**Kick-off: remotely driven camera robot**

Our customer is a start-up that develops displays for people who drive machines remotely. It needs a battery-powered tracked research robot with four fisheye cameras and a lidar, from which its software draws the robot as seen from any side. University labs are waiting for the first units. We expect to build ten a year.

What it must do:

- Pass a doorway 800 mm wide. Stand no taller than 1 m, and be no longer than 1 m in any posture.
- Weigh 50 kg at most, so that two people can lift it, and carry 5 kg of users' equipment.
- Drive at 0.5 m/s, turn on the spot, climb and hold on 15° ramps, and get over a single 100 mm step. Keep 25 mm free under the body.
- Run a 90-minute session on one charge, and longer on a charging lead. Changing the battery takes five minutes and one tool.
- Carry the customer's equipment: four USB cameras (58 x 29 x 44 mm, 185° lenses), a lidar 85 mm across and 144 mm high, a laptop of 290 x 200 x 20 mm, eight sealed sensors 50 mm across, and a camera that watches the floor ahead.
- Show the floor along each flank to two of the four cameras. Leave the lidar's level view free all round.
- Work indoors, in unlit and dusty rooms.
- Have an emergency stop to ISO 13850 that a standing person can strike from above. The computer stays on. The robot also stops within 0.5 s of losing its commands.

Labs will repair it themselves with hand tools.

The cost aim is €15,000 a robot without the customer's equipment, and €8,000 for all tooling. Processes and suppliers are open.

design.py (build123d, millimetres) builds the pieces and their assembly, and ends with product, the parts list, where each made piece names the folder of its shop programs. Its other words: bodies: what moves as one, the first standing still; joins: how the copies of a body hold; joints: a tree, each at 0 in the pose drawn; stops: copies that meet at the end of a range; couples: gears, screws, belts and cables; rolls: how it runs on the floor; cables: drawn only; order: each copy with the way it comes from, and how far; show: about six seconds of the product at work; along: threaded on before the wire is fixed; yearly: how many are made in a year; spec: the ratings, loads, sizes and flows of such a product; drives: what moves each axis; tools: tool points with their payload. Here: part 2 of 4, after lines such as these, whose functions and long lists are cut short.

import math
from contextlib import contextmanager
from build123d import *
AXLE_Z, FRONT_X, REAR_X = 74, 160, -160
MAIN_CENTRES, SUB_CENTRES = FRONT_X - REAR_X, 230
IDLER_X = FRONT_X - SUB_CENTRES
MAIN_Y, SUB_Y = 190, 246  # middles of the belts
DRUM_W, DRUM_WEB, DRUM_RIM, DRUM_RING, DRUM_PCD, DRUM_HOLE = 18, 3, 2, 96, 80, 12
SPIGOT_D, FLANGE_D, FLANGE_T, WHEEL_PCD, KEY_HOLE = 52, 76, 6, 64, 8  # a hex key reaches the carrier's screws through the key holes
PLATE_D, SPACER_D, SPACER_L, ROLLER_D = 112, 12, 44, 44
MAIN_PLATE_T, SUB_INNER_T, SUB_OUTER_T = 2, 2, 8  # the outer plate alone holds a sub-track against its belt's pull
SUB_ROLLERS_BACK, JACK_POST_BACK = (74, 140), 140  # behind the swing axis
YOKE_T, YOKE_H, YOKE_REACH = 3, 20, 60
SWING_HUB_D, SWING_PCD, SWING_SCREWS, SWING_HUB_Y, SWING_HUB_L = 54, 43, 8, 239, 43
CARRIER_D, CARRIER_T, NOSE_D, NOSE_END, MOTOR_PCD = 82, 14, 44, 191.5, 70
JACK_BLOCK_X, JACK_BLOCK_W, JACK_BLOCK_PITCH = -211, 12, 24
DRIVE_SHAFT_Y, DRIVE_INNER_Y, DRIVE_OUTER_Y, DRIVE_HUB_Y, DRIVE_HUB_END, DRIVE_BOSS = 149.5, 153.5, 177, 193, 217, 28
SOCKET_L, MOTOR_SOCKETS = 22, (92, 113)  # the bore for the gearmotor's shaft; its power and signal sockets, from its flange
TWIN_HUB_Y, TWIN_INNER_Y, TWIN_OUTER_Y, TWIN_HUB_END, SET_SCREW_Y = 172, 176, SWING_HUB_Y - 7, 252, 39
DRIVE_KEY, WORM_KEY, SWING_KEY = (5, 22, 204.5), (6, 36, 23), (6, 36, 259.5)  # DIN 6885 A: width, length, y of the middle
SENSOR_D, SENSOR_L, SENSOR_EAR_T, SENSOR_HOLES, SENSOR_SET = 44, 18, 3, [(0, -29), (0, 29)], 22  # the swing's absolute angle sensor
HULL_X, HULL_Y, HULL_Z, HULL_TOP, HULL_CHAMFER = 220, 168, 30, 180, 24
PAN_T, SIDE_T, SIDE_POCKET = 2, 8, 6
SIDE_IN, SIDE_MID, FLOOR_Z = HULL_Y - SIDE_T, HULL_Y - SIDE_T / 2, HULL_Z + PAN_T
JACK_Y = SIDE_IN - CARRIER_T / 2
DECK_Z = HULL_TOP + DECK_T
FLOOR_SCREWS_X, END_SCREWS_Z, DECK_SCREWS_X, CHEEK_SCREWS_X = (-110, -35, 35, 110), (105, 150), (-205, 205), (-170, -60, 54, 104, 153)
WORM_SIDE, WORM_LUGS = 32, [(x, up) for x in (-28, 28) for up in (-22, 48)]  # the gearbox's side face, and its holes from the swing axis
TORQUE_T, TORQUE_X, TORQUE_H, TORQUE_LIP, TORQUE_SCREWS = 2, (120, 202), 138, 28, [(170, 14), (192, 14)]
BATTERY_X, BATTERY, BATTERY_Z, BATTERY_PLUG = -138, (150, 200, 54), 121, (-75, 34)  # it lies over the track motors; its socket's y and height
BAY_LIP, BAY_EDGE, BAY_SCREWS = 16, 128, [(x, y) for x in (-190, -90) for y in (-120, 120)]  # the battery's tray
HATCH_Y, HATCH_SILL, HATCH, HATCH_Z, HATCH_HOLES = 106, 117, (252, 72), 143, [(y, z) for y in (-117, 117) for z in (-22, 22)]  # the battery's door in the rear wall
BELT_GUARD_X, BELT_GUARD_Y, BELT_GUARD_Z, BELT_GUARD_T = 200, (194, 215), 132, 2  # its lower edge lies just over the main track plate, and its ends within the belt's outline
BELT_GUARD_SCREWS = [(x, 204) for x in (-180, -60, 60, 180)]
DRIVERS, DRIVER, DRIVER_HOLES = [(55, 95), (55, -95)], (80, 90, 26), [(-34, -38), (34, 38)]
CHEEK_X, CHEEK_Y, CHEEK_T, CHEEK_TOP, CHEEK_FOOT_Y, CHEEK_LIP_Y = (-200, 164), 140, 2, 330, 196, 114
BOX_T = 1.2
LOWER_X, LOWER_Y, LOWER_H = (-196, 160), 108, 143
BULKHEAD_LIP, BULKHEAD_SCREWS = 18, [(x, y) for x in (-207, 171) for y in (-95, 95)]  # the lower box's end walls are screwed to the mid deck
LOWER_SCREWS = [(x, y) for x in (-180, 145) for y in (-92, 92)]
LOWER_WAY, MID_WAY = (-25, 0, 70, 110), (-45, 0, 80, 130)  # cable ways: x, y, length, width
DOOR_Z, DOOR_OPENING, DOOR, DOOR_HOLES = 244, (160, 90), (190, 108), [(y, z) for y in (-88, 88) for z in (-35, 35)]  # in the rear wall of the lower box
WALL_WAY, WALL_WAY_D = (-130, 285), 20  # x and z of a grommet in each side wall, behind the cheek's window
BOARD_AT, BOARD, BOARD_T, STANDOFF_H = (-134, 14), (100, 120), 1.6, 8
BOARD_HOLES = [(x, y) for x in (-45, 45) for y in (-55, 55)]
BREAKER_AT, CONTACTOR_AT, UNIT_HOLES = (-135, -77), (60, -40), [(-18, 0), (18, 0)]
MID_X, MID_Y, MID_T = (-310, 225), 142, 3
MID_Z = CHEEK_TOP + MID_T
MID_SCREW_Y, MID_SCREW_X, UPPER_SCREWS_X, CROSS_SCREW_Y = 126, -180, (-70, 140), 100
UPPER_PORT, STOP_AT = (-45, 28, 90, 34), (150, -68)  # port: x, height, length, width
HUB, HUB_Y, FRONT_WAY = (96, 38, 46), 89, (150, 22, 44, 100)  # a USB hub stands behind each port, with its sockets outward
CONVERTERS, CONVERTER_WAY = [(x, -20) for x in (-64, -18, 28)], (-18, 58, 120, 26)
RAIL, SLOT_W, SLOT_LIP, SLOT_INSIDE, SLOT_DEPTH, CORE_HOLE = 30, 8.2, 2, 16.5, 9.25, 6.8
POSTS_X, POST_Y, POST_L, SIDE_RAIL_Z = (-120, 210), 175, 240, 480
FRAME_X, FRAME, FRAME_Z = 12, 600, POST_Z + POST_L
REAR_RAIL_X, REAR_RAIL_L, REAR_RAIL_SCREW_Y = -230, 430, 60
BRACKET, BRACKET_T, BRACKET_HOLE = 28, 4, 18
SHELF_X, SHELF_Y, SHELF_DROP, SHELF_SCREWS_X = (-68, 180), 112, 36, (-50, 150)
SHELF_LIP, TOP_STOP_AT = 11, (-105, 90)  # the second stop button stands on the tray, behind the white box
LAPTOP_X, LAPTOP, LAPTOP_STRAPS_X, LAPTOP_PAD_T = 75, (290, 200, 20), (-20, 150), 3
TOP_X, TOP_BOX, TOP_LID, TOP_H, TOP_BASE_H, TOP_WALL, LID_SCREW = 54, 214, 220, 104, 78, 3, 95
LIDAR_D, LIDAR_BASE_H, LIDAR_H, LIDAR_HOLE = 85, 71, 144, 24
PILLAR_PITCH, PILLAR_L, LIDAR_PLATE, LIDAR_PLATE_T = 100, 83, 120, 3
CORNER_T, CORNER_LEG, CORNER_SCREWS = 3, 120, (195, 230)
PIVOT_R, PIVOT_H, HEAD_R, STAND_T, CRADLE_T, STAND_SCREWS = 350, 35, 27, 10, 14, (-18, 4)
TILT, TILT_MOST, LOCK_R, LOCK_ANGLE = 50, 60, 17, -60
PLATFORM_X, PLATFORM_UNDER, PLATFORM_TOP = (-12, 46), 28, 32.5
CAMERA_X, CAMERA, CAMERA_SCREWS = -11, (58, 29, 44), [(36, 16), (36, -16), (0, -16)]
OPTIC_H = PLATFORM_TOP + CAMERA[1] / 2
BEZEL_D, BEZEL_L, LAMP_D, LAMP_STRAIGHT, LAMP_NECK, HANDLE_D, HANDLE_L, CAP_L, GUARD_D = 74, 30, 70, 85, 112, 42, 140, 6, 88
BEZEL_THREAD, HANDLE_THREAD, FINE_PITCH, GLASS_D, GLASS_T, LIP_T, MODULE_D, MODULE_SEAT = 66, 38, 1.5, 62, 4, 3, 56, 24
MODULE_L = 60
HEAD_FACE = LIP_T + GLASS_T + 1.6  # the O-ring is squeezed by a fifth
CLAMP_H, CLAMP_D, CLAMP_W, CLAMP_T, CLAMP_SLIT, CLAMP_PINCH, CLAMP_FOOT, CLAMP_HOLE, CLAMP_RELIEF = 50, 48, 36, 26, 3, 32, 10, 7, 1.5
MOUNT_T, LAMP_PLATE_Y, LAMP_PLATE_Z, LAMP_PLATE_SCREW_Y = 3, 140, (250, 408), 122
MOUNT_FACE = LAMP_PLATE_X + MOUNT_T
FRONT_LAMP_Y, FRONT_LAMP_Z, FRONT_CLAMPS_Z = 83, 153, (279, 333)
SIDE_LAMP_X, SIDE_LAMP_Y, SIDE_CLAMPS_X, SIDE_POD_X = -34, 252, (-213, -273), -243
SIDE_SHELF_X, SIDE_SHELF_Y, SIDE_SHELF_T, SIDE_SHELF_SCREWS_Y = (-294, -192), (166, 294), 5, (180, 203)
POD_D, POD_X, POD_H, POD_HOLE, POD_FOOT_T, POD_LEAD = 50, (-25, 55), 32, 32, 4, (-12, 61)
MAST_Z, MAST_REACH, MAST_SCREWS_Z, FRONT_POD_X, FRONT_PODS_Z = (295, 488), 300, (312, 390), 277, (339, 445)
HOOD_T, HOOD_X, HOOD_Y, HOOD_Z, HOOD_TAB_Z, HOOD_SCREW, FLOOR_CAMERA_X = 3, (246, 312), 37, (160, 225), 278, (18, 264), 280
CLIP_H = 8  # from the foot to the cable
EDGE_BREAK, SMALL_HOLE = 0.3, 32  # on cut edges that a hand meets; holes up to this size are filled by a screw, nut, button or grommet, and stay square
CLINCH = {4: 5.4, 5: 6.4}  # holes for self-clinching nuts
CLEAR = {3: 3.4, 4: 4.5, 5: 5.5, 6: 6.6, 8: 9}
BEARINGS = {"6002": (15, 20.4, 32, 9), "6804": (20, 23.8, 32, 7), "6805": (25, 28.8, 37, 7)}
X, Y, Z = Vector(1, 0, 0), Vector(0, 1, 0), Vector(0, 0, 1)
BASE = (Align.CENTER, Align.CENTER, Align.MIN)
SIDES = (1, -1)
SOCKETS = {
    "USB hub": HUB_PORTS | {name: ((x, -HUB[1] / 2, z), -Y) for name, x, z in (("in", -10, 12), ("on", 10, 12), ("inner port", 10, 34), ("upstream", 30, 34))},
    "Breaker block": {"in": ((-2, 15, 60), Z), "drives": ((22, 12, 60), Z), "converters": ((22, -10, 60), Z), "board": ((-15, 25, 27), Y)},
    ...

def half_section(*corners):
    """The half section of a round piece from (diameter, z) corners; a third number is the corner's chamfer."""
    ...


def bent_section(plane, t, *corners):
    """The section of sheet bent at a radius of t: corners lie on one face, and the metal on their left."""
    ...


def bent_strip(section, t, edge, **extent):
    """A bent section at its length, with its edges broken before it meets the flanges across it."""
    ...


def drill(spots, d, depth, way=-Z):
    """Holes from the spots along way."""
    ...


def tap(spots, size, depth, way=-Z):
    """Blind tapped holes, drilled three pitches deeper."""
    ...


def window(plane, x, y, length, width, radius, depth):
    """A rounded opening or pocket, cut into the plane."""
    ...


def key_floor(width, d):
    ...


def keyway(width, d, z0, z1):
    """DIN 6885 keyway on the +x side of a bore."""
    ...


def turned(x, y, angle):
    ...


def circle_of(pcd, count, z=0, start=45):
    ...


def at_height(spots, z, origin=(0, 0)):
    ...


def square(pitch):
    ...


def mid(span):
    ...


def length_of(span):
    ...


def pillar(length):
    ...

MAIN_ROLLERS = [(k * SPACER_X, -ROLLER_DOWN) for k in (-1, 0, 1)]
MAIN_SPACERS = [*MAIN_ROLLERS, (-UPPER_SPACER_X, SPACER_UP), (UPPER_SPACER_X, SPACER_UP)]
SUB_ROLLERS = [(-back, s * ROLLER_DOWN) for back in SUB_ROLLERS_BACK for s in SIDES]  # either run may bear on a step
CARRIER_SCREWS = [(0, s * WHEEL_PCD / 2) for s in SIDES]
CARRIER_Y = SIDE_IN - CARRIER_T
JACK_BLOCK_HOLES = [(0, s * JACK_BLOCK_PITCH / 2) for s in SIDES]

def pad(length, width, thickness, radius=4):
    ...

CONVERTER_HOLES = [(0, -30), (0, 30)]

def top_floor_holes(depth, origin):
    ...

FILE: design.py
def make_laptop_shelf(edge=EDGE_BREAK):  # z = 0 under the rails
    brim, lip = POST_Y + 13, SHELF_LIP - SHELF_DROP
    rear, front = (LAPTOP_X + s * (LAPTOP[0] / 2 + 1 + BOX_T) for s in (-1, 1))
    with BuildPart() as part:
        hat = bent_section(Plane.YZ.offset(SHELF_X[0]), BOX_T, (-brim, -BOX_T), (-SHELF_Y, -BOX_T), (-SHELF_Y, -SHELF_DROP), (SHELF_Y, -SHELF_DROP), (SHELF_Y, -BOX_T), (brim, -BOX_T))
        lips = bent_section(Plane.XZ, BOX_T, (rear, lip), (rear, -SHELF_DROP), (front, -SHELF_DROP), (front, lip))  # they stop the laptop fore and aft
        add(bent_strip(hat, BOX_T, edge, amount=length_of(SHELF_X), dir=X))
        add(bent_strip(lips, BOX_T, edge, amount=SHELF_Y - 2 * BOX_T, both=True))
        drill([(x, s * POST_Y, 0) for x in SHELF_SCREWS_X for s in SIDES], CLEAR[6], BOX_T)
        window(Plane.XY.offset(BOX_T - SHELF_DROP), mid(LAPTOP_STRAPS_X), 0, 130, 130, 15, BOX_T)  # air for the laptop
        for x in LAPTOP_STRAPS_X:
            for s in SIDES:
                window(Plane.XY.offset(BOX_T - SHELF_DROP), x, s * (LAPTOP[1] / 2 + 1.5), 24, 4, 1, BOX_T)
    return part.part


def make_laptop_pad():
    return pad(32, LAPTOP[1] - 10, LAPTOP_PAD_T)


def make_lidar_pillar():
    return pillar(PILLAR_L)


def make_lidar_plate():
    with BuildPart() as part:
        with BuildSketch():
            RectangleRounded(LIDAR_PLATE, LIDAR_PLATE, 10)
            Circle(12, mode=Mode.SUBTRACT)
        extrude(amount=LIDAR_PLATE_T)
        drill(at_height(square(PILLAR_PITCH) + square(2 * LIDAR_HOLE), 0), CLEAR[5], LIDAR_PLATE_T, Z)
    return part.part


def make_control_board():
    with BuildPart() as part:
        with BuildSketch():
            Rectangle(*BOARD)
        extrude(amount=BOARD_T)
        drill(at_height(BOARD_HOLES, 0), 3.2, BOARD_T, Z)
    return part.part


# Camera heads
CORNER_HOLES = [p for d in CORNER_SCREWS for p in (((FRAME - RAIL) / 2, d), (d, (FRAME - RAIL) / 2))]
STAND_SPOTS = [turned(PIVOT_R + x, -(CRADLE_T + STAND_T) / 2, 45) for x in STAND_SCREWS]
CORNER_ORIGIN = FRAME / 2 - RAIL


def make_corner_plate():  # the origin lies where the rails' inner faces meet
    back = RAIL - CORNER_LEG
    with BuildPart() as part:
        with BuildSketch() as outline:
            Polygon((0, back), (RAIL, back), (RAIL, 0), (0, RAIL), (back, RAIL), (back, 0), align=None)
            fillet(outline.vertices(), 4)
        extrude(amount=CORNER_T)
        drill(at_height(CORNER_HOLES, 0, (-CORNER_ORIGIN, -CORNER_ORIGIN)), CLEAR[6], CORNER_T, Z)
        drill(at_height(STAND_SPOTS, 0, (-CORNER_ORIGIN, -CORNER_ORIGIN)), CLEAR[4], CORNER_T, Z)
    return part.part


def make_camera_stand():  # the pivot lies at the origin, y is up
    with BuildPart() as part:
        with BuildSketch() as outline:
            Circle(HEAD_R)
            Rectangle(2 * HEAD_R, PIVOT_H, align=(Align.CENTER, Align.MAX))
            fillet(outline.vertices().group_by(Axis.Y)[0], 2)
            SlotArc(Edge.make_circle(LOCK_R, start_angle=LOCK_ANGLE - TILT_MOST, end_angle=LOCK_ANGLE), CLEAR[5], mode=Mode.SUBTRACT)
        extrude(amount=STAND_T)
        drill([(0, 0, STAND_T)], 6.4, STAND_T)
        tap([(x, -PIVOT_H, STAND_T / 2) for x in STAND_SCREWS], 4, 9.5, Y)
    return part.part


LOCK_SPOT = turned(LOCK_R, 0, LOCK_ANGLE)


def make_camera_cradle():  # the camera looks along x
    with BuildPart() as part:
        with BuildSketch() as side:
            Circle(HEAD_R)
            with Locations((PLATFORM_X[0], PLATFORM_TOP)):
                Rectangle(-2 * PLATFORM_X[0] + 8, HEAD_R, align=(Align.MIN, Align.MAX))
                Rectangle(length_of(PLATFORM_X), PLATFORM_TOP - PLATFORM_UNDER, align=(Align.MIN, Align.MAX))
            fillet([v for v in side.vertices() if 10 < v.Y < PLATFORM_UNDER + 0.1 and v.X < PLATFORM_X[1] - 1], 3.5)
        extrude(amount=CRADLE_T / 2, both=True)
        with BuildSketch():
            with Locations((PLATFORM_X[0], PLATFORM_TOP)):
                Rectangle(length_of(PLATFORM_X), PLATFORM_TOP - PLATFORM_UNDER, align=(Align.MIN, Align.MAX))
        extrude(amount=CAMERA[2] / 2, both=True)
        drill([(0, 0, CRADLE_T / 2)], 6, CRADLE_T)
        drill([(*LOCK_SPOT, CRADLE_T / 2)], 5, CRADLE_T)
        drill([(x, PLATFORM_TOP, z) for x, z in CAMERA_SCREWS], CLEAR[3], PLATFORM_TOP - PLATFORM_UNDER, -Y)
    return part.part


# Lamps: z runs from the bezel's face to the tail
def make_lamp_bezel():
    with BuildPart() as part:
        revolve(half_section((MODULE_D, 0, 1), (BEZEL_D, 0, 1.5), (BEZEL_D, BEZEL_L, 0.5), (BEZEL_THREAD, BEZEL_L), (BEZEL_THREAD, 13), (BEZEL_THREAD + 0.5, 13), (BEZEL_THREAD + 0.5, 9),
                             (GLASS_D + 0.6, 9), (GLASS_D + 0.6, LIP_T), (MODULE_D, LIP_T)), Axis.Z)
    return part.part


def make_lamp_head():
    relief, tail = HANDLE_THREAD - 2.5, LAMP_NECK + 12
    with BuildPart() as part:
        revolve(half_section((MODULE_D, HEAD_FACE, 0.3), (GLASS_D + 0.4, HEAD_FACE, 0.3), (GLASS_D + 0.4, 13), (BEZEL_THREAD, 14.8), (BEZEL_THREAD, BEZEL_L - 4), (BEZEL_THREAD - 2.5, BEZEL_L - 4),
                             (BEZEL_THREAD - 2.5, BEZEL_L), (LAMP_D, BEZEL_L), (LAMP_D, LAMP_STRAIGHT), (HANDLE_D, LAMP_NECK), (relief, LAMP_NECK), (relief, LAMP_NECK + 4),
                             (HANDLE_THREAD, LAMP_NECK + 4), (HANDLE_THREAD, tail, 1), (30, tail, 0.5), (30, LAMP_NECK - 1), (MODULE_D - 2, LAMP_STRAIGHT + 8), (MODULE_D - 2, LAMP_STRAIGHT),
                             (LAMP_D - 6, LAMP_STRAIGHT), (LAMP_D - 6, BEZEL_L + 3), (MODULE_D - 2, BEZEL_L + 3), (MODULE_D - 2, MODULE_SEAT), (MODULE_D, MODULE_SEAT)), Axis.Z)
    return part.part


def make_lamp_handle():
    bore, relief = HANDLE_D - 6, HANDLE_THREAD + 0.5
    mouth = [(HANDLE_THREAD, 0), (HANDLE_THREAD, 13), (relief, 13), (relief, 17), (bore, 17)]
    with BuildPart() as part:
        revolve(half_section(*reversed(mouth), (HANDLE_D, 0, 0.3), (HANDLE_D, HANDLE_L, 0.3), *[(d, HANDLE_L - z) for d, z in mouth]), Axis.Z)
    return part.part


def make_lamp_cap():  # z = 0 at the handle's end
    relief = HANDLE_THREAD - 2.5
    with BuildPart() as part:
        revolve(half_section((28, -12, 0.5), (HANDLE_THREAD, -12, 1), (HANDLE_THREAD, -4), (relief, -4), (relief, 0), (HANDLE_D, 0), (HANDLE_D, CAP_L, 1.5), (12, CAP_L), (12, -1), (28, -1)), Axis.Z)  # M12 x 1.5 gland
    return part.part


def make_lamp_guard():
    end, bore = LAMP_STRAIGHT + 15, LAMP_D - 0.09  # pressed onto the head, and captive between its cone and the bezel
    with BuildPart() as part:
        revolve(half_section((bore, BEZEL_L + 0.1, 1), (GUARD_D, BEZEL_L + 0.1, 4), (GUARD_D, end, 10), (bore - 12, end, 0.5), (bore - 12, LAMP_STRAIGHT + 12), (bore, LAMP_STRAIGHT + 0.4),
                             (bore, LAMP_STRAIGHT - 10), (GUARD_D - 8, LAMP_STRAIGHT - 10), (GUARD_D - 8, BEZEL_L + 10), (bore, BEZEL_L + 10)), Axis.Z)
    return part.part


def make_lamp_clamp():  # the foot points to -x; its +y leg is screwed down and the other is drawn to it
    with BuildPart() as part:
        with BuildSketch() as outline:
            Circle(CLAMP_D / 2)
            Rectangle(CLAMP_H - CLAMP_RELIEF, CLAMP_W, align=(Align.MAX, Align.CENTER))
            Rectangle(CLAMP_H, CLAMP_W / 2, align=(Align.MAX, Align.MIN))
            fillet(outline.vertices().filter_by_position(Axis.X, -CLAMP_D / 2, -1), 6)
            Circle(HANDLE_D / 2 + 0.02, mode=Mode.SUBTRACT)
            Rectangle(CLAMP_H, CLAMP_SLIT, align=(Align.MAX, Align.CENTER), mode=Mode.SUBTRACT)
        extrude(amount=CLAMP_T / 2, both=True)
        drill([(-CLAMP_PINCH, -CLAMP_W / 2, 0)], CLEAR[5], CLAMP_W / 2, Y)
        drill([(-CLAMP_PINCH, 0, 0)], 5, CLAMP_W / 2, Y)
        tap([(-CLAMP_H, CLAMP_FOOT, s * CLAMP_HOLE) for s in SIDES], 4, 10, X)
    return part.part


FRONT_CLAMP_SCREWS = [(s * (FRONT_LAMP_Y - CLAMP_FOOT), z + k * CLAMP_HOLE) for s in SIDES for z in FRONT_CLAMPS_Z for k in SIDES]
CROSS_RAIL_Z = MID_Z + RAIL / 2


def make_lamp_plate():  # x = 0 at its back, z = 0 at its lower edge
    low = LAMP_PLATE_Z[0]
    with BuildPart() as part:
        with BuildSketch(Plane.YZ):
            RectangleRounded(2 * LAMP_PLATE_Y, length_of(LAMP_PLATE_Z), 12, align=(Align.CENTER, Align.MIN))
        extrude(amount=MOUNT_T)
        drill([(0, s * LAMP_PLATE_SCREW_Y, CROSS_RAIL_Z - low) for s in SIDES], CLEAR[6], MOUNT_T, X)
        drill([(0, 0, z - low) for z in MAST_SCREWS_Z] + [(0, s * HOOD_SCREW[0], HOOD_SCREW[1] - low) for s in SIDES], CLINCH[5], MOUNT_T, X)
        with Locations(*[Plane((0, y, z - low), z_dir=-X) for y, z in FRONT_CLAMP_SCREWS]):
            CounterSinkHole(CLEAR[4] / 2, 4.5, MOUNT_T, 90)  # ISO 10642 M4
    return part.part


def make_pod_mast():  # x = 0 on the lamp plate, z = 0 at its lower edge
    low, blade = MAST_Z[0], POD_H + MOUNT_T
    with BuildPart() as part:
        extrude(bent_section(Plane.XY, MOUNT_T, (MAST_REACH - MOUNT_FACE, blade), (0, blade), (0, -14)), amount=length_of(MAST_Z), dir=Z)
        chamfer(part.edges().filter_by(Axis.Y).group_by(Axis.X)[-1], 10)
        drill([(0, 0, z - low) for z in MAST_SCREWS_Z], CLEAR[5], MOUNT_T, X)
        drill([(FRONT_POD_X - MOUNT_FACE, POD_H, z + s * POD_HOLE - low) for z in FRONT_PODS_Z for s in SIDES], CLINCH[5], MOUNT_T, Y)
    return part.part


def make_camera_hood():  # x = 0 on the lamp plate, z = 0 on its top
    (x0, x1), low, tab = (x - MOUNT_FACE for x in HOOD_X), -length_of(HOOD_Z), HOOD_TAB_Z - HOOD_Z[1]
    with BuildPart() as part:
        extrude(bent_section(Plane.YZ.offset(x0), HOOD_T, (HOOD_Y, low), (HOOD_Y, 0), (-HOOD_Y, 0), (-HOOD_Y, low)), amount=x1 - x0, dir=X)
        fillet(part.edges().filter_by(Axis.Y).group_by(Axis.Z)[0], 6)
        extrude(bent_section(Plane.XZ, HOOD_T, (0, tab), (0, -HOOD_T), (x1, -HOOD_T)), amount=HOOD_Y - 2 * HOOD_T, both=True)
        drill([(0, s * HOOD_SCREW[0], HOOD_SCREW[1] - HOOD_Z[1]) for s in SIDES], CLEAR[5], HOOD_T, X)
        drill(at_height(UNIT_HOLES, 0, (FLOOR_CAMERA_X - MOUNT_FACE, 0)), CLEAR[4], HOOD_T)
    return part.part


SIDE_CLAMP_SCREWS = [(x + k * CLAMP_HOLE, SIDE_LAMP_Y - CLAMP_FOOT) for x in SIDE_CLAMPS_X for k in SIDES]
SHELF_ORIGIN = (-REAR_RAIL_X, -SIDE_LAMP_Y)


def make_side_shelf():  # the origin lies where the lamp's axis crosses the rear rail
    with BuildPart() as part:
        with BuildSketch():
            with Locations((mid(SIDE_SHELF_X) - REAR_RAIL_X, mid(SIDE_SHELF_Y) - SIDE_LAMP_Y)):
                RectangleRounded(length_of(SIDE_SHELF_X), length_of(SIDE_SHELF_Y), 6)
        extrude(amount=SIDE_SHELF_T)
        drill(at_height([(REAR_RAIL_X, y) for y in SIDE_SHELF_SCREWS_Y], 0, SHELF_ORIGIN), CLEAR[6], SIDE_SHELF_T, Z)
        drill(at_height(SIDE_CLAMP_SCREWS, 0, SHELF_ORIGIN), CLEAR[4], SIDE_SHELF_T, Z)
        drill(at_height([(SIDE_POD_X, SIDE_LAMP_Y + s * POD_HOLE) for s in SIDES], 0, SHELF_ORIGIN), 5, SIDE_SHELF_T, Z)
    return part.part


# Standard parts
HEADS = {"ISO4762": {3: (5.5, 3), 4: (7, 4), 5: (8.5, 5), 6: (10, 6), 8: (13, 8)}, "ISO7380": {3: (5.7, 1.65), 4: (7.6, 2.2), 5: (9.5, 2.75), 6: (10.5, 3.3), 8: (14, 4.4)}}


def hex_socket(z, flats, depth):
    with BuildSketch(Plane.XY.offset(z)) as socket:
        RegularPolygon(flats / 2, 6, major_radius=False)
    extrude(socket.sketch, amount=-depth, mode=Mode.SUBTRACT)


def make_cap_screw(size, length):
    d, h = HEADS["ISO4762"][size]
    with BuildPart() as part:
        revolve(half_section((0, -length), (size, -length, size / 10), (size, 0), (d, 0), (d, h, h / 10), (0, h)), Axis.Z)
        hex_socket(h, {3: 2.5, 4: 3, 5: 4, 6: 5, 8: 6}[size], h * 0.55)
    return part.part


def make_button_screw(size, length):
    d, h = HEADS["ISO7380"][size]
    with BuildPart() as part:
        revolve(half_section((0, -length), (size, -length, size / 10), (size, 0), (d, 0), (d, 0.15 * h), (0.85 * d, 0.55 * h), (0.55 * d, h), (0, h)), Axis.Z)
        hex_socket(h, {3: 2, 4: 2.5, 5: 3, 6: 4, 8: 5}[size], h * 0.6)
    return part.part


def make_countersunk_screw(size, length):
    d = 2.24 * size
    with BuildPart() as part:
        revolve(half_section((0, -length), (size, -length, size / 10), (size, (size - d) / 2), (d, 0), (0, 0)), Axis.Z)
        hex_socket(0, 2.5, 1.5)
    return part.part


def make_set_screw(size, length):
    with BuildPart() as part:
        revolve(half_section((0, -length), (size, -length, size / 10), (size, 0), (0, 0)), Axis.Z)
        hex_socket(0, size / 2, 3)
    return part.part


def make_nut(size, flats, height):
    with BuildPart() as part:
        with BuildSketch():
            RegularPolygon(flats / 2, 6, major_radius=False)
            Circle(size / 2, mode=Mode.SUBTRACT)
        extrude(amount=height)
    return part.part


def make_hex_screw(size, length):
    with BuildPart() as part:
        revolve(half_section((0, -length), (size, -length, size / 10), (size, 4), (0, 4)), Axis.Z)
        add(make_nut(size, 10, 4))
    return part.part


def make_ring(bore, outside, width):
    with BuildPart() as part:
        revolve(half_section((bore, 0), (outside, 0), (outside, width), (bore, width)), Axis.Z)
    return part.part


def make_inner_ring(name):
    bore, split, _, width = BEARINGS[name]
    with BuildPart() as part:
        revolve(half_section((bore, 0, 0.3), (split, 0), (split, width), (bore, width, 0.3)), Axis.Z)
    return part.part


def make_outer_ring(name):
    _, split, outside, width = BEARINGS[name]
    with BuildPart() as part:
        revolve(half_section((split + 0.6, 0), (outside, 0, 0.3), (outside, width, 0.3), (split + 0.6, width)), Axis.Z)
    return part.part


def make_circlip(bore, outside, thickness):
    with BuildPart() as part:
        add(make_ring(bore, outside, thickness))
        Box(outside, 4, thickness, align=(Align.MIN, Align.CENTER, Align.MIN), mode=Mode.SUBTRACT)
    return part.part


def make_key(key):  # x = 0 on the floor of its seat
    with BuildPart() as part:
        with BuildSketch(Plane.YZ):
            SlotOverall(key[1], key[0], rotation=90)
        extrude(amount=key[0])
    return part.part


def make_clinch_nut(size, shank, body):
    with BuildPart() as part:
        revolve(half_section((size, -0.9), (shank, -0.9), (shank, 0), (body, 0), (body, 2), (size, 2)), Axis.Z)
    return part.part


def make_slot_nut(size):  # z = 0 on the rail's face, x along the slot
    side = [(3.9, -0.6), (3.9, -SLOT_LIP), (7.8, -SLOT_LIP), (7.8, -5), (5.2, -7.5)]
    with BuildPart() as part:
        with BuildSketch(Plane.YZ):
            Polygon(*[(-y, z) for y, z in side], *reversed(side), align=None)
        extrude(amount=8, both=True)
        drill([(0, 0, 0)], size, 8)
        with Locations((5.7, 0, 2 - SLOT_DEPTH)):
            Sphere(2)  # the sprung ball bears on the slot's floor, and keeps the nut in its place
    return part.part


def make_corner_bracket():
    with BuildPart() as part:
        with BuildSketch():
            Polygon((0, 0), (BRACKET, 0), (BRACKET, BRACKET_T), (BRACKET_T, BRACKET), (0, BRACKET), align=None)
        extrude(amount=BRACKET / 2, both=True)
        with Locations((BRACKET_T, BRACKET_T, 0)):
            Box(BRACKET, BRACKET, BRACKET - 6, align=(Align.MIN, Align.MIN, Align.CENTER), mode=Mode.SUBTRACT)
        drill([(BRACKET_HOLE, 0, 0)], CLEAR[6], BRACKET_T, Y)
        drill([(0, BRACKET_HOLE, 0)], CLEAR[6], BRACKET_T, X)
    return part.part


def make_o_ring():  # 58 x 2
    with BuildPart() as part:
        with BuildSketch(Plane.XZ):
            with Locations((30, 0)):
                Circle(1)
        revolve(axis=Axis.Z)
    return part.part


def make_gland():
    with BuildPart() as part:
        revolve(half_section((5, -8), (12, -8), (12, 5.5), (16.7, 5.5), (16.7, 16), (12, 22), (5, 22)), Axis.Z)
        add(make_nut(12, 15, 3.5))
    return part.part


TRIMS = {"Floor trim": (LOWER_WAY, 15, BOX_T), "Mid trim": (MID_WAY, 15, MID_T), "Port trim": (UPPER_PORT, 8, BOX_T),
         "Top trim": (FRONT_WAY, 10, BOX_T), "Converter trim": (CONVERTER_WAY, 10, BOX_T)}  # opening, its corners' radius, wall


def make_trim(name):
    """Rubber that lines an opening in a wall from z = 0 to wall, and grips both its faces."""
    (_, _, length, width), radius, wall = TRIMS[name]
    with BuildPart() as part:
        for grow, z0, z1, mode in ((4, -1.5, wall + 1.5, Mode.ADD), (-1.5, -1.5, wall + 1.5, Mode.SUBTRACT)):
            with BuildSketch(Plane.XY.offset(z0)):
                RectangleRounded(length + 2 * grow, width + 2 * grow, radius + grow)
            extrude(amount=z1 - z0, mode=mode)
        with BuildSketch():
            Rectangle(length + 10, width + 10)
            RectangleRounded(length, width, radius, mode=Mode.SUBTRACT)
        extrude(amount=wall, mode=Mode.SUBTRACT)
    return part.part


def make_cable_clip():  # the cable runs along x; its latch is drawn shut
    with BuildPart() as part:
        casing(19, 19, 1.5)
        with BuildSketch(Plane.YZ):
            Rectangle(9, CLIP_H, align=(Align.CENTER, Align.MIN))
            with Locations((0, CLIP_H)):
                Circle(4.5)
                Circle(3.1, mode=Mode.SUBTRACT)
        extrude(amount=4, both=True)
    return part.part


def make_grommet(hole, wall):
    bore, rim = hole - 5, hole + 6
    with BuildPart() as part:
        revolve(half_section((bore, -2, 0.8), (rim, -2, 1), (rim, 0), (hole, 0), (hole, wall), (rim, wall), (rim, wall + 2, 1), (bore, wall + 2, 0.8)), Axis.Z)
    return part.part


# Bought units
def casing(length, width, height, radius=3):
    with BuildSketch() as plan:
        RectangleRounded(length, width, radius)
    extrude(plan.sketch, amount=height)


def sockets(kind):
    """Each is a shroud with a tongue off its middle, so that the plug goes in one way only."""
    with Locations(*[Plane(point, x_dir=Z.cross(out) if out != Z else X, z_dir=-out) for point, out in SOCKETS[kind].values()]):
        Box(12.5, 5.5, 8, align=BASE, mode=Mode.SUBTRACT)
        with Locations((0, -1.2, 1)):
            Box(10.5, 1.8, 7, align=BASE)


def make_track_gearmotor():  # planetary gearhead, motor, brake and encoder behind the flange at z = 0
    with BuildPart() as part:
        revolve(half_section((12.1, 3), (39.95, 3, 0.5), (39.95, 0), (56, 0), (56, -50, 1), (54, -50), (54, -104, 1), (48, -104), (48, -122, 1), (40, -122), (40, -133, 2), (0, -133), (0, -10), (12.1, -10)), Axis.Z)
        with BuildSketch():
            RectangleRounded(60, 60, 4)
            Circle(20, mode=Mode.SUBTRACT)
        extrude(amount=-8)
        drill(circle_of(MOTOR_PCD, 4), CLEAR[5], 8)
        with Locations(*[(0, 0, -back) for back in MOTOR_SOCKETS]):
            Box(35, 16, 14, align=(Align.MIN, Align.CENTER, Align.CENTER))  # sockets for power, and for brake and encoder
    return part.part


def make_track_gearmotor_output():
    with BuildPart() as part:
        revolve(half_section((0, -10), (11.98, -10), (11.98, 25, 0.5), (0, 25)), Axis.Z)
        with Locations((3.5, 0, 13)):
            add(make_key((4, 18)))
    return part.part


def make_swing_gearmotor():  # worm gearbox at the origin; planetary stage, motor, brake and encoder behind it
    with BuildPart() as part:
        with BuildSketch(Plane.XZ):
            with Locations((-1, 15)):
                RectangleRounded(82, 110, 16)
        extrude(amount=WORM_SIDE, both=True)
        add(Plane((-36, 0, 40), z_dir=-X) * revolve(half_section((0, 0), (56, 0), (56, 46, 1), (54, 46), (54, 104, 1), (48, 104), (48, 120, 1), (40, 120), (40, 130, 2), (0, 130)), Axis.Z, mode=Mode.PRIVATE))
        with Locations((-128, 0, 40), (-148, 0, 40)):
            Box(14, 35, 16, align=(Align.CENTER, Align.MAX, Align.CENTER))
        drill([(0, -WORM_SIDE, 0)], 30.1, 2 * WORM_SIDE, Y)
        tap([(x, WORM_SIDE, up) for x, up in WORM_LUGS], 6, 12, -Y)
    return part.part


def make_swing_gearmotor_output():  # the hollow shaft, along z
    with BuildPart() as part:
        revolve(half_section((18, -45, 0.5), (30, -45, 0.5), (30, 45, 0.5), (18, 45, 0.5)), Axis.Z)
        keyway(WORM_KEY[0], 18, -45, 45)
        drill([(0, 15, s * SET_SCREW_Y) for s in SIDES], 6, 15, -Y)
    return part.part


def make_swing_sensor():  # z = 0 on the hull side
    with BuildPart() as part:
        revolve(half_section((28, 0), (SENSOR_D, 0), (SENSOR_D, SENSOR_L, 1), (24.1, SENSOR_L), (24.1, 3), (28, 3)), Axis.Z)
        with BuildSketch():
            SlotCenterToCenter(2 * SENSOR_HOLES[1][1], 12, rotation=90)
            Circle(SENSOR_D / 2 - 1, mode=Mode.SUBTRACT)
        extrude(amount=SENSOR_EAR_T)
        with Locations((2 - SENSOR_D / 2, 0, SENSOR_L / 2)):
            Box(8, 12, 10, align=(Align.MAX, Align.CENTER, Align.CENTER))  # socket
        drill(at_height(SENSOR_HOLES, 0), CLEAR[4], SENSOR_EAR_T, Z)
    return part.part


def make_swing_sensor_rotor():  # placed as its case
    with BuildPart() as part:
        revolve(half_section((18, 7, 0.5), (24, 7), (24, SENSOR_L + 0.2), (30, SENSOR_L + 0.2), (30, SENSOR_SET + 4, 0.5), (18, SENSOR_SET + 4, 0.5)), Axis.Z)
        drill([(0, -15, SENSOR_SET)], 4, 15, Y)
    return part.part


def make_battery():
    with BuildPart() as part:
        casing(*BATTERY, 5)
        chamfer(part.faces().filter_by(Axis.Z).edges(), 1.5)
        with Locations((BATTERY[0] / 2, *BATTERY_PLUG)):
            Box(6, 18, 12, align=(Align.MIN, Align.CENTER, Align.CENTER))  # socket
        with Locations((-BATTERY[0] / 2, 0, BATTERY[2] / 2)):
            Box(16, 80, 20, align=(Align.MIN, Align.CENTER, Align.CENTER), mode=Mode.SUBTRACT)  # grip
    return part.part


def make_motor_driver():
    with BuildPart() as part:
        casing(*DRIVER[:2], 12)
        with Locations((6, 0, 12)):
            with GridLocations(7, 1, 5, 1):
                Box(3, 64, DRIVER[2] - 12, align=BASE)
        with Locations((-28, 0, 12)):
            Box(14, 66, DRIVER[2] - 12, align=BASE)  # terminals
        with Locations((32, 0, 12)):
            Box(8, 24, 8, align=BASE)
        tap(at_height(DRIVER_HOLES, 0), 4, 8, Z)
    return part.part


def make_unit(kind, length, width, height):
    """A cased unit with its sockets, and M4 holes in its base."""
    with BuildPart() as part:
        casing(length, width, height)
        chamfer(part.edges().group_by(Axis.Z)[-1], 1.5)
        tap(at_height(UNIT_HOLES, 0), 4, 9, Z)
        sockets(kind)
    return part.part


def make_breaker_block():
    with BuildPart() as part:
        add(make_unit("Breaker block", 70, 50, 60))
        with Locations(*[(-26, y, 60) for y in (-15, 0, 15)]):
            Cylinder(4, 6, align=BASE)  # reset buttons
    return part.part


def make_converter():
    with BuildPart() as part:
        casing(30, 90, 80)
        with Locations((0, 0, 80)):
            with GridLocations(6, 1, 5, 1):
                Box(2, 80, 14, align=BASE)
        tap(at_height(CONVERTER_HOLES, 0), 4, 9, Z)
        sockets("Converter")
    return part.part


def make_panel_part(*front):
    """A part for a 22 mm hole; the panel's face is z = 0."""
    with BuildPart() as part:
        revolve(half_section((0, -36), (20, -36, 1), (20, -12), (22, -12), (22, 0), *front, (0, front[-1][1])), Axis.Z)
    return part.part


def make_laptop():
    with BuildPart() as part:
        casing(*LAPTOP, 8)
        with BuildSketch(Plane.XY.offset(LAPTOP[2] - 7)):
            RectangleRounded(*LAPTOP[:2], 8)
            RectangleRounded(LAPTOP[0] - 4, LAPTOP[1] - 4, 6, mode=Mode.SUBTRACT)
        extrude(amount=1, mode=Mode.SUBTRACT)
    return part.part


LAPTOP_Z = FRAME_Z - SHELF_DROP + BOX_T + LAPTOP_PAD_T


def make_laptop_strap():  # z = 0 under the shelf
    high = BOX_T + LAPTOP_PAD_T + LAPTOP[2]
    with BuildPart() as part:
        with BuildSketch(Plane.YZ):
            with Locations((0, high / 2)):
                RectangleRounded(LAPTOP[1] + 3, high + 3, 1.5)
                Rectangle(LAPTOP[1], high, mode=Mode.SUBTRACT)
        extrude(amount=10, both=True)
    return part.part


def make_white_box():
    with BuildPart() as part:
        casing(TOP_BOX, TOP_BOX, TOP_BASE_H, 12)
        window(Plane.XY.offset(TOP_BASE_H), 0, 0, TOP_BOX - 2 * TOP_WALL, TOP_BOX - 2 * TOP_WALL, 9, TOP_BASE_H - TOP_WALL)
        with Locations(*square(2 * LID_SCREW)):
            Cylinder(10, TOP_BASE_H, align=BASE)
        tap(at_height(square(2 * LID_SCREW), TOP_BASE_H), 4, 12)
        top_floor_holes(TOP_WALL, (0, 0))
    return part.part


def make_white_lid():  # z = 0 on the box's rim
    high, skirt = TOP_H - TOP_BASE_H, 6
    with BuildPart() as part:
        with Locations((0, 0, -skirt)):
            add(pad(TOP_LID, TOP_LID, high + skirt, 12))
        fillet(part.edges().group_by(Axis.Z)[-1], 5)
        window(Plane.XY, 0, 0, TOP_BOX + 0.6, TOP_BOX + 0.6, 12.3, skirt)
        window(Plane.XY, 0, 0, TOP_BOX - 2 * TOP_WALL, TOP_BOX - 2 * TOP_WALL, 9, TOP_WALL - high)
        with Locations(*square(2 * LID_SCREW)):
            Cylinder(10, high - TOP_WALL, align=BASE)
        drill(at_height(square(2 * LID_SCREW), high), 11, high - 6)
        drill(at_height(square(2 * LID_SCREW), high), CLEAR[4], high)
        drill([(0, 0, high)], LIDAR_D + 1, TOP_WALL)
    return part.part


def make_lidar_base():
    with BuildPart() as part:
        revolve(half_section((0, 0), (LIDAR_D, 0, 1), (LIDAR_D, LIDAR_BASE_H - 0.6, 0.5), (20, LIDAR_BASE_H - 0.6), (20, LIDAR_BASE_H + 30), (0, LIDAR_BASE_H + 30)), Axis.Z)
        tap(at_height(square(2 * LIDAR_HOLE), 0), 5, 10, Z)
    return part.part


def make_lidar_head():
    high = LIDAR_H - LIDAR_BASE_H
    with BuildPart() as part:
        revolve(half_section((20.1, 0), (LIDAR_D, 0, 0.5), (LIDAR_D, high, 1.5), (0, high), (0, 30), (20.1, 30)), Axis.Z)
        with Locations(Rot(0, 0, 120) * Pos(LIDAR_D / 2 - 6, 0, high / 2)):
            Box(6, 50, 56, align=(Align.MIN, Align.CENTER, Align.CENTER), mode=Mode.SUBTRACT)
    return part.part


def make_camera():  # placed as its cradle; C-mount, 1 inch x 32
    front = CAMERA_X + CAMERA[0]
    with BuildPart() as part:
        with Locations((CAMERA_X, OPTIC_H, 0)):
            Box(*CAMERA, align=(Align.MIN, Align.CENTER, Align.CENTER))
        chamfer(part.edges().filter_by(Axis.X), 2)
        with Locations(Plane((front, OPTIC_H, 0), z_dir=X)):
            Cylinder(14.3, 3, align=BASE)
        drill([(front + 3, OPTIC_H, 0)], 25.4, 6, -X)
        tap([(x, PLATFORM_TOP, z) for x, z in CAMERA_SCREWS], 3, 5, Y)
        with Locations((CAMERA_X, OPTIC_H, 0)):
            Box(6, 2, 12, align=(Align.MIN, Align.CENTER, Align.CENTER), mode=Mode.SUBTRACT)  # USB 3.0 micro-B
    return part.part

def make_lens():  # z = 0 at the C-mount's flange
    with BuildPart() as part:
        revolve(half_section((0, -4), (25.4, -4), (25.4, 0), (32, 0, 0.5), (32, 5), (29, 5), (29, 16), (33, 16), (33, 21), (40, 22), (50, 27), (50, 45, 1.5), (0, 45)), Axis.Z)
        with BuildSketch(Plane.XZ):
            with BuildLine():
                Polyline((0, 54), (0, 45), (21, 45))
                RadiusArc((21, 45), (0, 54), -29)
            make_face()
        revolve(axis=Axis.Z)
        with Locations((0, 0, 36)):
            with PolarLocations(25, 16):
                Box(2, 3, 14, mode=Mode.SUBTRACT)
        with Locations(*[Plane((0, 15, z), z_dir=Y) for z in (2.5, 18.5)]):
            Cylinder(2, 6, align=BASE)  # thumb screws of focus and iris
    return part.part


def make_usb_plug():  # x = 0 on the camera's back
    with BuildPart() as part:
        Box(16, 9, 22, align=(Align.MAX, Align.CENTER, Align.CENTER))
        fillet(part.edges().filter_by(Axis.X), 2)
        Box(5.5, 2.04, 12, align=(Align.MIN, Align.CENTER, Align.CENTER))  # its sprung shell grips the socket
        with Locations(Plane((-16, 0, 0), z_dir=-X)):
            Cone(4.4, 3.2, 8, align=BASE)
    return part.part


def make_lamp_glass():
    with BuildPart() as part:
        Cylinder(GLASS_D / 2, GLASS_T, align=BASE)
    return part.part


def make_lamp_module():  # reflector, LED and driver
    rim = MODULE_SEAT - HEAD_FACE
    with BuildPart() as part:
        revolve(half_section((52, 0), (MODULE_D - 0.2, 0), (MODULE_D - 0.2, rim), (MODULE_D - 2.4, rim), (MODULE_D - 2.4, 40), (30, 40), (30, MODULE_L), (0, MODULE_L), (0, 36), (12, 36), (36, 22)), Axis.Z)
    return part.part


def make_sensor_pod():  # it looks along x, and its foot stands on z = 0
    long = length_of(POD_X)
    with BuildPart() as part:
        add(Plane((POD_X[0], 0, POD_H), z_dir=X) * revolve(half_section((0, 0), (POD_D, 0, 5), (POD_D, long - 17), (POD_D - 2, long - 17), (POD_D - 2, long - 15), (POD_D, long - 15), (POD_D, long, 1.5),
                                                                         (36, long), (32, long - 3), (0, long - 1)), Axis.Z, mode=Mode.PRIVATE))
        casing(24, 2 * POD_HOLE + 12, POD_FOOT_T, 4)
        Box(24, 22, POD_H - 15, align=BASE)
        with Locations((POD_LEAD[0], 0, POD_H)):
            Cylinder(5, POD_LEAD[1] - POD_H, align=BASE)
        drill([(0, s * POD_HOLE, 0) for s in SIDES], CLEAR[5], POD_FOOT_T, Z)
    return part.part


def make_floor_camera():  # it hangs from z = 0
    with BuildPart() as part:
        add(make_unit("Floor camera", 52, 52, 52))
        with Locations((0, 0, 52)):
            Cylinder(16, 8, align=BASE)
    return part.part


# Where each copy sits, and the order in which it goes in
PLACES, BODIES, JOINS, STEPS, NAMED = {}, {"hull": []}, [], [[]], {}


def at(point, out=Z, x=None):
    """A place whose z points along out."""
    return Plane(Vector(point), x_dir=x, z_dir=out).location


def outboard(s, x, y, up=0, spin=0):
    """A place on side s, y from the middle and up from the axles; its z points outward."""
    return at((x, s * y, AXLE_Z + up), s * Y, X) * Rot(0, 0, spin)


def place(piece, *places, body="hull"):
    known = PLACES.setdefault(piece, [])
    names = [f"{piece}-{len(known) + k + 1}" for k in range(len(places))]
    known += places
    BODIES.setdefault(body, []).extend(names)
    return names


def put(names, way=None, travel=60, first=None):
    """first: a short move that takes the copies out of their place, before they leave along way."""
    route = {} if way is None else {"path": [list(first), list(way * travel)]} if first is not None else {"from": [round(v, 6) for v in way], "travel": travel}
    STEPS[-1].append({"put": names, **route})


def fit(piece, places, way=None, travel=60, body="hull"):
    """Places copies and puts them in; one name comes back for one place."""
    names = place(piece, *(places if isinstance(places, list) else [places]), body=body)
    put(names, way, travel)
    return names if isinstance(places, list) else names[0]


def fasten(piece, spots, out, body="hull", travel=45):
    return fit(piece, [at(p, out) for p in spots], out, travel, body)


def lay(names, how="wound"):
    STEPS[-1].append({"put": names, "in_place": how})


def join(a, b, how):
    JOINS.append([a, b, how])


@contextmanager
def group(name, way, travel, first=None):
    STEPS.append([])
    yield
    steps = STEPS.pop()
    STEPS[-1].append({"group": name, "steps": steps})
    put(["@" + name], way, travel, first)


def bearing(size, where, way, travel, shaft, housing):
    """Both rings go in together, pushed by the one that is pressed; shaft and housing are their bodies."""
    rings = place(f"Inner ring {size}", where, body=shaft) + place(f"Outer ring {size}", where, body=housing)
    put(rings, way, travel)
    return rings


def around(s, x, y, pcd, count=4, spin=0):
    return [(outboard(s, x, y, spin=spin) * Pos(p)).position for p in circle_of(pcd, count)]


def wheel(s, x, y, free, body, spin=0):
    """Two drums go onto a hub's spigot from its free end: 1 outboard, -1 inboard."""
    way, middle = free * s * Y, outboard(s, x, y, spin=spin) * Rot(90 - 90 * free, 0, 0)
    drums = [fit("Drum", middle * Rot(flip, 0, 0), way, 50, body) for flip in (180, 0)]
    fasten("Cap screw M4x12", around(s, x, y + free * DRUM_WEB, WHEEL_PCD, spin=spin), way, body)
    return drums


def key_at(s, x, key, d):
    return outboard(s, x + key_floor(key[0], d), key[2])


def rollers(s, spots, y, name):
    return [fit("Roller", outboard(s, x, y + 0.5, up), s * Y, 60, f"{name} {k + 1}") for k, (x, up) in enumerate(spots)]


def belt_on(s, kind, x, y, body):
    """With its wheel run in by SLACKEN, the endless belt slides on from the side. The jack screw then sets 300 N in each run, 1.3 mm of stretch."""
    where = at((x, s * y, AXLE_Z), -Y, X)
    core, rubber = place(f"{kind} belt core", where, body=body), place(f"{kind} belt", where, body=body)
    lay(core)
    lay(rubber)
    join(rubber[0], core[0], "overmould")
    return rubber[0]


def track_drive(s, side):
    out, turning = s * Y, f"{side} drive wheel"
    with group(f"{side} drive", -out, 60):
        carrier = fit("Drive carrier", outboard(s, REAR_X, CARRIER_Y))
        with group(f"{side} drive shaft", -out, 80):
            shaft = fit("Drive shaft", outboard(s, REAR_X, DRIVE_SHAFT_Y), body=turning)
            for size, y, way in (("6805", DRIVE_INNER_Y, -out), ("6002", DRIVE_OUTER_Y, out)):
                join(bearing(size, outboard(s, REAR_X, y), way, 50, turning, "hull")[0], shaft, "press")
        fit("Circlip 37", outboard(s, REAR_X, DRIVE_INNER_Y - 1.5), -out, 20)
        fit("Seal sleeve", outboard(s, REAR_X, DRIVE_OUTER_Y + 9), out, 40, turning)
        join(fit("Lip seal", outboard(s, REAR_X, NOSE_END - 4), out, 40), carrier, "press")
        motor = place("Track gearmotor", outboard(s, REAR_X, CARRIER_Y)) + place("Track gearmotor output", outboard(s, REAR_X, CARRIER_Y), body=turning)
        put(motor, -out, 40)
        fasten("Cap screw M5x20", around(s, REAR_X, CARRIER_Y - 8, MOTOR_PCD), -out, travel=160)
    fasten("Washer M6", [(REAR_X, s * HULL_Y, AXLE_Z + z) for _, z in CARRIER_SCREWS], out)
    fasten("Cap screw M6x20", [(REAR_X, s * (HULL_Y + 1.6), AXLE_Z + z) for _, z in CARRIER_SCREWS], out)
    fit("Jack block", outboard(s, JACK_BLOCK_X, CARRIER_Y), -out)
    fasten("Cap screw M5x20", [(JACK_BLOCK_X, s * CARRIER_Y, AXLE_Z + z) for _, z in JACK_BLOCK_HOLES], -out)
    fit("Key 5x22", key_at(s, REAR_X, DRIVE_KEY, 15), X, 15, turning)
    with group(f"{side} drive wheel", out, 60):
        fit("Drive hub", outboard(s, REAR_X, MAIN_Y), body=turning)
        drums = wheel(s, REAR_X, MAIN_Y, -1, turning)
    fit("Wide washer M6", outboard(s, REAR_X, DRIVE_HUB_END), out, 20, turning)
    fasten("Button screw M6x12", [(REAR_X, s * (DRIVE_HUB_END + 1.6), AXLE_Z)], out, turning)
    NAMED[side] = {"motor": motor, "drive drums": drums}


def main_track(s, side, side_plate):
    out, turning, named = s * Y, f"{side} front wheel", NAMED[side]
    join(bearing("6804", outboard(s, FRONT_X, SIDE_IN), -out, 30, "sub-tracks", "hull")[1], side_plate, "press")
    with group(f"{side} front axle", out, 190):
        fit("Swing shaft", outboard(s, FRONT_X, 0), body="sub-tracks")
        with group(f"{side} twin hub", out, 130):
            hub = fit("Twin hub", outboard(s, FRONT_X, TWIN_HUB_Y), body=turning)
            join(bearing("6804", outboard(s, FRONT_X, TWIN_OUTER_Y), -out, 80, "sub-tracks", turning)[1], hub, "press")
        join(bearing("6805", outboard(s, FRONT_X, TWIN_INNER_Y), -out, 200, "sub-tracks", turning)[1], hub, "press")
        put(place("Key 6x36", key_at(s, FRONT_X, SWING_KEY, 18), body="sub-tracks"), out, 45, 5 * X)
        fit("Circlip 37", outboard(s, FRONT_X, TWIN_INNER_Y - 1.5), -out, 190, turning)
        named["front drums"] = wheel(s, FRONT_X, MAIN_Y, -1, turning)
    fit("Circlip 20", outboard(s, FRONT_X, SIDE_IN - 1.2), -out, 170, "sub-tracks")
    if side == "right":
        swing_sensor()
    fit("Key 6x36", key_at(s, FRONT_X, WORM_KEY, 18), X, 15, "sub-tracks")
    fit("Spacer", [outboard(s, x, HULL_Y, up) for x, up in MAIN_SPACERS], out)
    fasten("Button screw M5x16", [(x, s * SIDE_IN, AXLE_Z + up) for x, up in MAIN_SPACERS], -out)
    named["rollers"] = rollers(s, MAIN_ROLLERS, HULL_Y, f"{side} roller")
    named["main belt"] = belt_on(s, "Main", 0, MAIN_Y, "hull")
    plate_y = HULL_Y + SPACER_L
    fit("Main track plate", at((0, s * (plate_y + MAIN_PLATE_T / 2) + MAIN_PLATE_T / 2, AXLE_Z), -Y, X), out, 90)
    fasten("Button screw M5x12", [(x, s * (plate_y + MAIN_PLATE_T), AXLE_Z + up) for x, up in MAIN_SPACERS], out)


def swing_sensor():
    """It tells the sub-tracks' angle as soon as the power is on; its rotor is set with them folded."""
    where = at((FRONT_X, -SIDE_IN, AXLE_Z), Y, X)
    put(place("Swing sensor", where) + place("Swing sensor rotor", where, body="sub-tracks"), Y, 170)
    fasten("Button screw M4x10", [(FRONT_X, SENSOR_EAR_T - SIDE_IN, AXLE_Z + up) for _, up in SENSOR_HOLES], Y)
    fasten("Set screw M4x6", [(FRONT_X, SENSOR_SET - SIDE_IN, AXLE_Z + 15)], Z, "sub-tracks", 100)


def sub_track(s, side):
    out, frame, turning, named = s * Y, "sub-tracks", f"{side} idler", NAMED[side]
    inside, outside = SUB_Y - SPACER_L / 2, SUB_Y + SPACER_L / 2
    axles, post_x = [(FRONT_X + x, up) for x, up in SUB_ROLLERS], FRONT_X - JACK_POST_BACK
    posts = [*axles, (post_x, 0)]
    with group(f"{side} sub-track frame", out, 80):
        fit("Sub-track inner plate", outboard(s, FRONT_X, inside - SUB_INNER_T), body=frame)
        fit("Spacer", [outboard(s, x, inside, up) for x, up in axles], out, 60, frame)
        fit("Jack post", outboard(s, post_x, inside), out, 60, frame)
        fasten("Button screw M5x12", [(x, s * (inside - SUB_INNER_T), AXLE_Z + up) for x, up in posts], -out, frame)
        with group(f"{side} idler", out, 60):
            hub = fit("Idler hub", outboard(s, IDLER_X, SUB_Y, spin=10), body=turning)
            join(bearing("6002", outboard(s, IDLER_X, SUB_Y + 2), -out, 40, frame, turning)[1], hub, "press")
            fit("Idler axle", outboard(s, IDLER_X, SUB_Y), -out, 50, frame)
            join(bearing("6002", outboard(s, IDLER_X, SUB_Y - 11), -out, 30, frame, turning)[1], hub, "press")
            fit("Circlip 32", outboard(s, IDLER_X, SUB_Y - 12.2), -out, 20, turning)
            named["idler drums"] = wheel(s, IDLER_X, SUB_Y, -1, turning, 10)
            fit("Yoke", outboard(s, IDLER_X, SUB_Y), X, 90, frame)
        fasten("Button screw M6x12", [(IDLER_X, s * (inside - SUB_INNER_T), AXLE_Z)], -out, frame)
        with group(f"{side} jack screw", X, 55):  # its tip pushes the yoke rearward
            fit("Hex screw M6x50", at((IDLER_X + YOKE_REACH + YOKE_T + 50, s * SUB_Y, AXLE_Z), X), body=frame)
            fit("Nut M6", at((post_x + 7, s * SUB_Y, AXLE_Z), X, Z), -X, 45, frame)
        named["sub rollers"] = rollers(s, axles, inside, f"{side} sub-track roller")
    named["sub drums"] = wheel(s, FRONT_X, SUB_Y, 1, f"{side} front wheel")
    named["sub belt"] = belt_on(s, "Sub-track", FRONT_X - SUB_CENTRES / 2, SUB_Y, frame)
    face = outside + SUB_OUTER_T
    fit("Sub-track outer plate", outboard(s, FRONT_X, outside), out, 40, frame)
    fit("Swing hub", outboard(s, FRONT_X, SWING_HUB_Y), out, 60, frame)
    fasten("Button screw M4x10", around(s, FRONT_X, face + 4, SWING_PCD, SWING_SCREWS), out, frame)
    fit("Large washer M6", outboard(s, FRONT_X, SWING_HUB_Y + SWING_HUB_L), out, 20, frame)
    fasten("Button screw M6x16", [(FRONT_X, s * (SWING_HUB_Y + SWING_HUB_L + 2), AXLE_Z)], out, frame)
    fasten("Button screw M5x16", [(x, s * face, AXLE_Z + up) for x, up in posts], out, frame)
    fit("Wide washer M6", outboard(s, IDLER_X, face), out, 20, frame)
    fasten("Button screw M6x16", [(IDLER_X, s * (face + 1.6), AXLE_Z)], out, frame)


def clinch(size, spots, out, sheet, travel=20):
    for nut in fasten(f"Clinch nut M{size}", spots, out, travel=travel):
        join(nut, sheet, "press")  # clinched: the sheet flows into the nut's groove


def running_gear(s, side):
    with group(f"{side} side", s * Y, 200):
        side_plate = fit(f"Hull side {side}", at((0, s * SIDE_IN, AXLE_Z), -Y, X))
        track_drive(s, side)
        main_track(s, side, side_plate)
        sub_track(s, side)
    fasten("Button screw M4x10", [(x, s * SIDE_MID, HULL_Z) for x in FLOOR_SCREWS_X], -Z)
    for end in SIDES:
        fasten("Button screw M4x10", [(end * HULL_X, s * SIDE_MID, z) for z in END_SCREWS_Z], end * X)
    seat = JACK_BLOCK_X - JACK_BLOCK_W / 2
    fasten("Washer M6", [(seat, s * JACK_Y, AXLE_Z)], -X)
    fasten("Button screw M6x30", [(seat - 1.6, s * JACK_Y, AXLE_Z)], -X)  # the jack screw; the carrier's screws are tightened after it, through the wheel


def base():
    door = [(-HULL_X, y, HATCH_Z + z) for y, z in HATCH_HOLES]
    clinch(4, [Vector(p) + X * PAN_T for p in door], X, fit("Belly pan", Pos(0, 0, HULL_Z)))
    running_gear(1, "left")
    with group("swing drive", -Y, 240):  # onto the left shaft; it then pilots the right one
        NAMED["swing motor"] = place("Swing gearmotor", Pos(FRONT_X, 0, AXLE_Z)) + place("Swing gearmotor output", outboard(-1, FRONT_X, 0), body="sub-tracks")
        put(NAMED["swing motor"])
        with group("torque bracket", Y, 60):
            clinch(5, at_height(TORQUE_SCREWS, HULL_TOP - TORQUE_T), -Z, fit("Torque bracket", Pos(FRONT_X, WORM_SIDE, HULL_TOP)), 150)
        fasten("Button screw M6x12", [(FRONT_X + x, WORM_SIDE + TORQUE_T, AXLE_Z + up) for x, up in WORM_LUGS], Y)
    running_gear(-1, "right")
    fasten("Set screw M6x6", [(FRONT_X, s * SET_SCREW_Y, AXLE_Z + 15) for s in SIDES], Z, "sub-tracks", 100)
    fit("Motor driver", [Pos(*p, FLOOR_Z) for p in DRIVERS], Z, 170)
    fasten("Button screw M4x8", [p for driver in DRIVERS for p in at_height(DRIVER_HOLES, HULL_Z, driver)], -Z)
    with group("deck", Z, 80):
        clinch(4, at_height(LOWER_SCREWS, HULL_TOP), -Z, fit("Deck", Pos(0, 0, HULL_TOP)))
        with group("battery tray", -Z, 30):
            clinch(4, at_height(BAY_SCREWS, HULL_TOP - BOX_T), -Z, fit("Battery tray", Pos(BATTERY_X, 0, HULL_TOP)), 70)
        fasten("Button screw M4x8", at_height(BAY_SCREWS, DECK_Z), Z)
        for s, side in zip(SIDES, ("left", "right")):
            spots = [(x, s * y) for x, y in BELT_GUARD_SCREWS]
            with group(f"{side} belt guard", -Z, 30):
                clinch(4, at_height(spots, HULL_TOP - BELT_GUARD_T), -Z, fit("Belt guard", at((0, 0, HULL_TOP), Z, s * X)))
            fasten("Button screw M4x8", at_height(spots, DECK_Z), Z)
    fasten("Button screw M4x10", [(x, s * SIDE_MID, DECK_Z) for x in DECK_SCREWS_X for s in SIDES], Z)
    fasten("Button screw M5x8", at_height(TORQUE_SCREWS, DECK_Z), Z)


def trim(name, z):
    lay(place(name, Pos(*TRIMS[name][0][:2], z)))  # a cut length, pushed on round the opening


def panel_part(piece, point, out, wall=BOX_T):
    fit(piece, at(point, out), out)
    fit("Panel nut", at(Vector(point) - out * wall, -out), -out, 45)


def unit_on(piece, spots, top, under, screw, holes=UNIT_HOLES):
    fit(piece, [Pos(*p, top) for p in spots], Z, 160)
    fasten(screw, [p for spot in spots for p in at_height(holes, under, spot)], -Z)


def slot_nuts(size, spots, out, along, travel):
    for spot in sorted(spots, key=lambda p: Vector(p).dot(along)):
        fit(f"Slot nut M{size}", at(spot, out, along), along, travel)


def clip_on(host, spots, out, along):
    for clip in fit("Cable clip", [at(p, out, along) for p in spots], out, 20):
        join(clip, host, "glue")


def pod(point, out, look):
    """A sensor pod whose foot stands at point; gives its place."""
    where = at(point, out, look)
    fit("Sensor pod", where, out, 20)
    return where


def pod_screws(where, screw):
    fasten(screw, [(where * Pos(0, s * POD_HOLE, POD_FOOT_T)).position for s in SIDES], where.z_axis.direction, travel=20)


def lamp(name, where, travel, clamps, guard):
    """where: the middle of the bezel's face, z toward the tail."""
    back = where.z_axis.direction
    with group(name, -back, travel):  # the three fine threads and the gland are set with sealant
        head = fit("Lamp head", where)
        if guard:
            join(fit("Lamp guard", where, back, 110), head, "press")
        fit("Lamp module", where * Pos(0, 0, HEAD_FACE), -back, 80)
        with group(name + " bezel", -back, 40):
            fit("Lamp bezel", where)
            fit("O-ring", where * Pos(0, 0, LIP_T + 0.8), back, 40)
            fit("Lamp glass", where * Pos(0, 0, HEAD_FACE - GLASS_T), back, 40)
        handle = fit("Lamp handle", where * Pos(0, 0, LAMP_NECK), back, 30)
        fit("Lamp cap", where * Pos(0, 0, LAMP_NECK + HANDLE_L), back, 30)
        fit("Gland", where * Pos(0, 0, LAMP_NECK + HANDLE_L + CAP_L), back, 30)
    for clamp, seat in clamps:
        join(clamp, handle, "clamp")
        fasten("Cap screw M5x30", [(seat * Pos(-CLAMP_PINCH, -CLAMP_W / 2, 0)).position], -seat.y_axis.direction)


def lower_body():
    with group("lower box", Z, 40):
        box = fit("Lower box", Pos(0, 0, DECK_Z))
        for standoff in fit("Standoff", [Pos(*p) for p in at_height(BOARD_HOLES, DECK_Z, BOARD_AT)], -Z, 20):
            join(standoff, box, "press")  # clinched
        clinch(4, [(LOWER_X[0] + BOX_T, y, DOOR_Z + z) for y, z in DOOR_HOLES], X, box)
        clinch(4, at_height(BULKHEAD_SCREWS, CHEEK_TOP - BOX_T), -Z, box)
        lay(place("Wall grommet", *[at((WALL_WAY[0], s * LOWER_Y, WALL_WAY[1]), -s * Y) for s in SIDES]))  # folded, and pushed into its hole
        trim("Floor trim", DECK_Z)
        fit("Control board", Pos(*BOARD_AT, DECK_Z + STANDOFF_H), Z, 160)
        fasten("Cap screw M3x8", at_height(BOARD_HOLES, BOARD_TOP, BOARD_AT), Z, travel=160)
        unit_on("Breaker block", [BREAKER_AT], DECK_Z + BOX_T, DECK_Z, "Button screw M4x8")
        unit_on("Contactor", [CONTACTOR_AT], DECK_Z + BOX_T, DECK_Z, "Button screw M4x8")
    fasten("Button screw M4x6", at_height(LOWER_SCREWS, DECK_Z + BOX_T), Z, travel=160)
    for s, side in zip(SIDES, ("left", "right")):
        with group(f"{side} cheek", Z, 160):
            cheek = fit(f"Cheek {side}", Pos(0, 0, DECK_Z))
            clinch(5, [(x, s * MID_SCREW_Y, CHEEK_TOP - CHEEK_T) for x in (MID_SCREW_X, *UPPER_SCREWS_X)], -Z, cheek)
    fasten("Cap screw M4x12", [(x, s * SIDE_MID, DECK_Z + CHEEK_T) for x in CHEEK_SCREWS_X for s in SIDES], Z)
